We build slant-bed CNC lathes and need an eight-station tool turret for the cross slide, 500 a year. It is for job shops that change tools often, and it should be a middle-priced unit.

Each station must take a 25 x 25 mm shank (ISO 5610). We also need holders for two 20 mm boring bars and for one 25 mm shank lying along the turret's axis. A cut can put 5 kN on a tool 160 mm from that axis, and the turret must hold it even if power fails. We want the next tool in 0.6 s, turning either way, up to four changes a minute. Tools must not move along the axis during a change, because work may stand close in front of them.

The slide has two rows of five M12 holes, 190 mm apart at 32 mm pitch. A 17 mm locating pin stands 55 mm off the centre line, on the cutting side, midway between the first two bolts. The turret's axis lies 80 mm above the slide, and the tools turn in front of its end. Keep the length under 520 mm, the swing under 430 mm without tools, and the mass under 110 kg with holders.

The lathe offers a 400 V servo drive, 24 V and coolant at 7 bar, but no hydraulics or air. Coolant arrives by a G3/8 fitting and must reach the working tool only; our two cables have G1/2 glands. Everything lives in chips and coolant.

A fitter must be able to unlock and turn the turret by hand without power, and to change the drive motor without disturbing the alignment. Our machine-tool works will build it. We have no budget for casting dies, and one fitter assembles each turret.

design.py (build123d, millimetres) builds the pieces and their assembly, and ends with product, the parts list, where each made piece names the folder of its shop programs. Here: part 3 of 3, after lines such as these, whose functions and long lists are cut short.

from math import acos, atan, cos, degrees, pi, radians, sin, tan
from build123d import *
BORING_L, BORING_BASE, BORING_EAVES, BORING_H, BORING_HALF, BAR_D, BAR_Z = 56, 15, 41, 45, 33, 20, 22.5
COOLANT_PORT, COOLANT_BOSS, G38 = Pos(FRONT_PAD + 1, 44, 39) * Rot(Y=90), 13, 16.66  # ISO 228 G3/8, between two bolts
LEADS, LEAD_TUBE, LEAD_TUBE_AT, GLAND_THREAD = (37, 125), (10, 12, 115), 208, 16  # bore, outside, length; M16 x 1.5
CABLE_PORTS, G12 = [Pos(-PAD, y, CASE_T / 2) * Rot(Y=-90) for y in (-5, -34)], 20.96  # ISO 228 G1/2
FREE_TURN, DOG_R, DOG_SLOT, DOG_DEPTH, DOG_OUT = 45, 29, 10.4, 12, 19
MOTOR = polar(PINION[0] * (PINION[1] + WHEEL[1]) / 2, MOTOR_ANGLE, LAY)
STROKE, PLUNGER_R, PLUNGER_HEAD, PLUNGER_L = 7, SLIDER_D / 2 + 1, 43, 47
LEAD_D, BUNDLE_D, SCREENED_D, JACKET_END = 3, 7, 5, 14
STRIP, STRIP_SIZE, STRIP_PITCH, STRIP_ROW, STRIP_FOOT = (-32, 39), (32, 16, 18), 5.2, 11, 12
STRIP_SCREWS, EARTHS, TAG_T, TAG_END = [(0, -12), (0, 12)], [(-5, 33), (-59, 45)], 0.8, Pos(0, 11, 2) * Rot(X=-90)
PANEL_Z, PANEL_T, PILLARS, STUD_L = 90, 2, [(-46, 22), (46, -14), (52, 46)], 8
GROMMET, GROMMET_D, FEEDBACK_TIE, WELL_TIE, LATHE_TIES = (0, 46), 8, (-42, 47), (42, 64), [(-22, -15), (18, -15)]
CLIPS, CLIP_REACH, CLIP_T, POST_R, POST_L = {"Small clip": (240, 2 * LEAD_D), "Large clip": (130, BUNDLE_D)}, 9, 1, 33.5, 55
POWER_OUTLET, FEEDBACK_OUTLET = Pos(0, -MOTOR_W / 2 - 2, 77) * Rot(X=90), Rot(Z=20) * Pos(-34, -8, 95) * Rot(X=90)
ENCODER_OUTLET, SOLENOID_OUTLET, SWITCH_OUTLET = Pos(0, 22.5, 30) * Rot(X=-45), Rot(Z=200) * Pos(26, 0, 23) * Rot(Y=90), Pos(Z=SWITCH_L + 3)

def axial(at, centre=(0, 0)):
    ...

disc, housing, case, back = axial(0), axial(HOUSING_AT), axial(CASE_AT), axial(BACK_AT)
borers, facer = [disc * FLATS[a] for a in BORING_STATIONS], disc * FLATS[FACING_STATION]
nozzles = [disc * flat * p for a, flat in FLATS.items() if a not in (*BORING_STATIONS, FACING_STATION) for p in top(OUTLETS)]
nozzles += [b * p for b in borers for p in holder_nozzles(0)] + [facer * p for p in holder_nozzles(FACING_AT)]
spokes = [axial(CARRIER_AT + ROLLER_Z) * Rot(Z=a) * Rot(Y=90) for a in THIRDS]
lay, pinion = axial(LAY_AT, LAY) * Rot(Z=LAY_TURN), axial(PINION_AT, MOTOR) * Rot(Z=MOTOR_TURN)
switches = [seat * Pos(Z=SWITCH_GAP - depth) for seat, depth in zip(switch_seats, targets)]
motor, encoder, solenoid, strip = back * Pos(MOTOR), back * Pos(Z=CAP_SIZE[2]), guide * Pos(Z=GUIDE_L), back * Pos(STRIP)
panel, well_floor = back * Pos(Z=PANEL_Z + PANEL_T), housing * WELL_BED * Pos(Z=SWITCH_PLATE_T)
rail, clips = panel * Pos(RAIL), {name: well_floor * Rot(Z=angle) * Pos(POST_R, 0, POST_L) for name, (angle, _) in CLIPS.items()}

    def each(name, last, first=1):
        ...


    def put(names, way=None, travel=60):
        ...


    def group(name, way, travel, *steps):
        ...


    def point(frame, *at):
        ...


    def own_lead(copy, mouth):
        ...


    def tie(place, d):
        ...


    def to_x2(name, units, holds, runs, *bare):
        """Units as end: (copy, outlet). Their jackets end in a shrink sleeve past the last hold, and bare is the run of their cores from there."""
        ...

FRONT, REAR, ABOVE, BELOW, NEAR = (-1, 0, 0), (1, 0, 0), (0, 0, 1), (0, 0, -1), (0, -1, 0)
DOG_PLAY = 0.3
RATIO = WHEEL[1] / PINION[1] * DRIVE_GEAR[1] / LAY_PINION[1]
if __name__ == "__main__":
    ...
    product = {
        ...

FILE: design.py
        # Breaker, servo drive and logic are the lathe's, and so are the two cables whose screened glands replace the cable plugs.
        # The motor cover is earthed by its upper screws, on bare seats
        "harnesses": [
            {"name": "Motor power", "after": "Earth screw-1",
             "ends": {"motor": own_lead("Motor-1", motor * POWER_OUTLET),
                      "X1": {"on": "Terminal strip-1", "by": "ferrule", "at": point(strip, STRIP_ROW, 0, STRIP_SIZE[2]), "out": REAR, "row": BELOW, "pitch": STRIP_PITCH},
                      "earth": {"on": "Earth screw-1", "drawn": "Earth tag-1", "by": "ring M4", "at": (back * Pos(EARTHS[0]) * TAG_END).position, "out": ABOVE, "row": REAR}},
             "holds": {"fork": {"at": point(strip, STRIP_ROW, -3, 52), "along": FRONT}},
             "runs": [{"via": ["motor", 36, "fork"], "cover": "sleeve"}, ["fork", 30, "X1"], ["fork", 68, "earth"]],
             "wires": [*[[net, f"motor.{k}", f"X1.{k}", f"0.75 mm2 600 V {colour}", 2] for k, (net, colour) in enumerate(zip("UVW", ("brown", "black", "grey")), 1)],
                       ["PE", "motor.4", "earth.1", "0.75 mm2 600 V green-yellow"]]},
            to_x2("Motor feedback", {"feedback": ("Motor-1", motor * FEEDBACK_OUTLET)}, {"tie": tie(FEEDBACK_TIE, SCREENED_D)}, [["feedback", 32, "tie"]], 17),
            to_x2("Encoder", {"encoder": ("Encoder-1", encoder * ENCODER_OUTLET)}, {"grommet": {"by": "Grommet-1", "at": point(panel, *GROMMET, -PANEL_T / 2), "along": REAR}},
                  [["encoder", 58, "grommet"]], 38, point(panel, -3, 38, 20)),
            # These leads are pushed through the tube one by one; then the gland's insert and cap go on, and last the ferrules
            to_x2("Well", {**{f"S{k}": (f"Proximity switch-{k}", switch * SWITCH_OUTLET) for k, switch in enumerate(switches, 1)}, "solenoid": ("Solenoid-1", solenoid * SOLENOID_OUTLET)},
                  {**{name: {"by": f"{name}-1", "at": point(clips[name], CLIP_REACH, 0, CLIP_T - bore / 2), "along": -clips[name].y_axis.direction, "after": f"Clip nut-{k}"}
                      for k, (name, (_, bore)) in enumerate(CLIPS.items(), 1)},
                   "bush": {"by": "Tube bush-1", "at": axial(LEAD_TUBE_AT - 2, LEADS).position, "along": REAR},
                   "gland": {"by": "Cable gland-1", "at": point(back, *LEADS, 14), "along": REAR}, "tie": tie(WELL_TIE, BUNDLE_D)},
                  [["S2", 110, point(well_floor, 35, -20, 42), point(well_floor, 7, -40, 53), "Small clip"],
                   ["S3", 102, point(well_floor, 48, -33, 27), point(well_floor, 32, -40, 37), point(well_floor, 0, -42, 49), "Small clip"],
                   ["Small clip", 82, point(well_floor, -43, 0, 53), "Large clip"], ["S1", 60, "Large clip"], ["solenoid", 62, "Large clip"], ["Large clip", 72, "bush"],
                   ["bush", 146, "gland"], {"via": ["gland", 125, "tie"], "cover": "spiral"}], 40),
        ],
        "order": [  # the gear case goes on with flange sealant; inner screws and the solenoid take threadlocker; a litre of gear oil goes in before the side plug
            put("Housing-1"), put([*each("Dowel", 2), "Coolant seal-1", "Spigot seal-1"], FRONT), put(each("Dowel", 4, 3), REAR),
            *group("cartridge", FRONT, 320,
                   put("Rotating ring-1"), put(each("Guide pin", 3), REAR), put("Collar seal-1", FRONT), put("Main shaft-1", FRONT, 330), put(each("Collar screw", 6), FRONT),
                   put("Thrust shim-1", REAR, 330), *group("fixed ring", REAR, 330, put("Fixed ring-1"), put("Front bush-1", FRONT), put("Front seal-1", FRONT)),
                   put(each("Return spring", 3), REAR), put("Sliding ring-1", REAR, 280), put(each("Buffer", 3), REAR),
                   *group("cam", REAR, 280, put("Cam ring-1"), put(each("Buffer pin", 3), FRONT)),
                   *group("carrier", REAR, 220, put("Roller carrier-1"), put(["Carrier bush-1", *each("Dog", 3)], FRONT), put("Thrust race-1", REAR),
                          *[step for k, spoke in enumerate(spokes, 1) for step in (put(f"Roller-{k}", FRONT), put(f"Roller pin-{k}", spoke.z_axis.direction))]),
                   *[put(name, REAR, 150) for name in ("Thrust washer-1", "Spring seat-1", *each("Disc spring", 2), "Spring seat-2", "Clamp nut-1")]),
            put(each("Ring screw", 6), FRONT),
            *group("lock switches", ABOVE, 110, put("Switch plate-1"), put(each("Proximity switch", 2), ABOVE), put(each("Switch nut", 2), ABOVE), put(each("Clip post", 2), ABOVE)),
            *group("stop", ABOVE, 110, put("Plunger guide-1"), put("Plunger spring-1", ABOVE), put("Plunger-1", ABOVE),
                   *[put(name, switches[2].z_axis.direction) for name in ("Proximity switch-3", "Switch nut-3")]),
            put(each("Guide screw", 2), ABOVE, 110), put(["Solenoid-1", "Armature-1"], ABOVE),
            *group("lay shaft", REAR, 180,
                   put("Lay shaft-1"), put(["Pinion race-1", "Pinion bearing-1"], REAR, 110), put("Lay key-1", lay.x_axis.direction),
                   put("Lay wheel-1", REAR, 80), put("Spacer-1", REAR), put(["Lay race-1", "Lay bearing-1"], REAR)),
            *group("gear case", REAR, 150, put("Gear case-1"), put(["Tail seal-1", "Lead tube-1"], FRONT), put("Tube bush-1", FRONT),
                   put(["Cable gland-1", "Oil plug-2", "Motor seal-1"], REAR)),
            *[put(names, REAR) for names in (each("Case screw", 6), "Tail spring-1", ["Inner ring-1", "Outer ring-1"], "Tail nut-1", "Bearing cap-1",
                                             ["Encoder-1", "Encoder hub-1"], each("Small screw", 2), "Terminal strip-1", each("Small screw", 4, 3))],
            put("Set screw-1", BELOW, 10),
            *group("motor", REAR, 80, put(["Motor-1", "Motor shaft-1"]), put("Motor key-1", pinion.x_axis.direction), put("Motor pinion-1", FRONT), put("Pinion screw-1", FRONT)),
            put([*each("Motor screw", 4), "Oil plug-1"], REAR, 120),
            *[put(names, REAR, 120) for names in (["Earth tag-1", "Earth washer-1"], each("Earth screw", 2), each("Pillar", 3))],
            *group("terminal plate", REAR, 60, put("Terminal plate-1"), put(each("Rail stud", 2), FRONT), put(["Grommet-1", "Terminal rail-1"], REAR), put(each("Rail nut", 2), REAR)),
            put(each("Plate nut", 3), REAR), put("Signal terminals-1", REAR), *[put(name, ABOVE) for name in ("Small clip-1", "Clip nut-1", "Large clip-1", "Clip nut-2")],
            *[put(names, ABOVE) for names in ("Top seal-1", "Top cover-1", each("Top screw", 3), "Eye bolt-1", "Rating plate-1", each("Drive stud", 4))],
            *[put(names, REAR, 150) for names in ("Gasket-1", "Motor cover-1", each("Cover screw", 6))],
            put("Plug seal-1", NEAR), put(["Side plug-1", *each("Cable plug", 2)], NEAR),
            put("Button spring-1", FRONT), *group("button", FRONT, 40, put("Coolant button-1"), put("O-ring-1", REAR, 20)),
            *[put(names, FRONT, 90) for names in ("Tool disc-1", each("Disc dowel", 2), each("Disc screw", 8), each("Number plate", 8), each("Gib", 8),
                                                  each("Gib screw", 8), each("Wedge", 8), each("Wedge screw", 16), each("Jack screw", 8))],
            *[put([f"Nozzle socket-{k}", f"Nozzle ball-{k}"], place.z_axis.direction, 20) for k, place in enumerate(nozzles[:10], 1)],
            *[put(each("Holder seal", 2 * k, 2 * k - 1), place.z_axis.direction) for k, place in enumerate([*borers, facer], 1)],
            *[step for k, place in enumerate(borers, 1) for step in (
                put(f"Boring holder-{k}", place.z_axis.direction), put(each("Boring holder screw", 4 * k, 4 * k - 3), place.z_axis.direction),
                put(each("Bar screw", 3 * k, 3 * k - 2), place.y_axis.direction, 25))],
            *[put(names, ABOVE) for names in ("Facing holder-1", each("Facing holder screw", 4), "Facing wedge-1", each("Wedge screw", 18, 17), "Facing jack screw-1")],
            *[put([f"Nozzle socket-{k}", f"Nozzle ball-{k}"], FRONT, 20) for k in range(11, 17)],
        ],
        "show": [
            {"move": {"motor": FREE_TURN * RATIO}, "seconds": 0.8},
            {"move": {"motor": (FREE_TURN + DOG_PLAY + 90) * RATIO}, "seconds": 3},
            {"move": {"solenoid": STROKE}, "seconds": 0.4},
            {"move": {"motor": 90 * RATIO}, "seconds": 0.8},
            {"move": {"solenoid": 0}, "seconds": 0.4},
        ],
        "spec": {
            "size": [468, 325, 359], "grams": 96000, "volts": 400, "watts": 750,
            "mates": [["Housing-1", "G3/8 port", (housing * COOLANT_PORT).position, [0, 1, 0]],
                      *[["Gear case-1", "G1/2 port", (case * port * Pos(Z=-2)).position, NEAR] for port in CABLE_PORTS],
                      ["Housing-1", "slotted base 190 x 32"], ["Housing-1", "locating pin 17"], ["Gear case-1", "servo 80 input", (back * Pos(MOTOR)).position, REAR],
                      ["Tool disc-1", "square shank 25"], ["Facing holder-1", "square shank 25"], ["Boring holder-1", "boring bar 20"]],
            "work": [{"drive": "solenoid", "by": "motor", "out": "plunger", "travel": STROKE, "rated": 25}],
            "loads": [{"joint": "motor", "newton_metres": 7.2},
                      {"on": "Boring holder-1", "newtons": 5600, "way": [0, 0, -1], "at": (borers[0] * Pos(0, 0, BAR_Z)).position}],  # 910 N m on the lock; the holder cuts once indexed to the far side
            "flows": [{"of": "coolant", "bar": 7, "in": (housing * COOLANT_PORT * Pos(Z=-3)).position, "out": (nozzles[0] * Pos(Z=-1)).position, "bore": 3}],
        },
    }
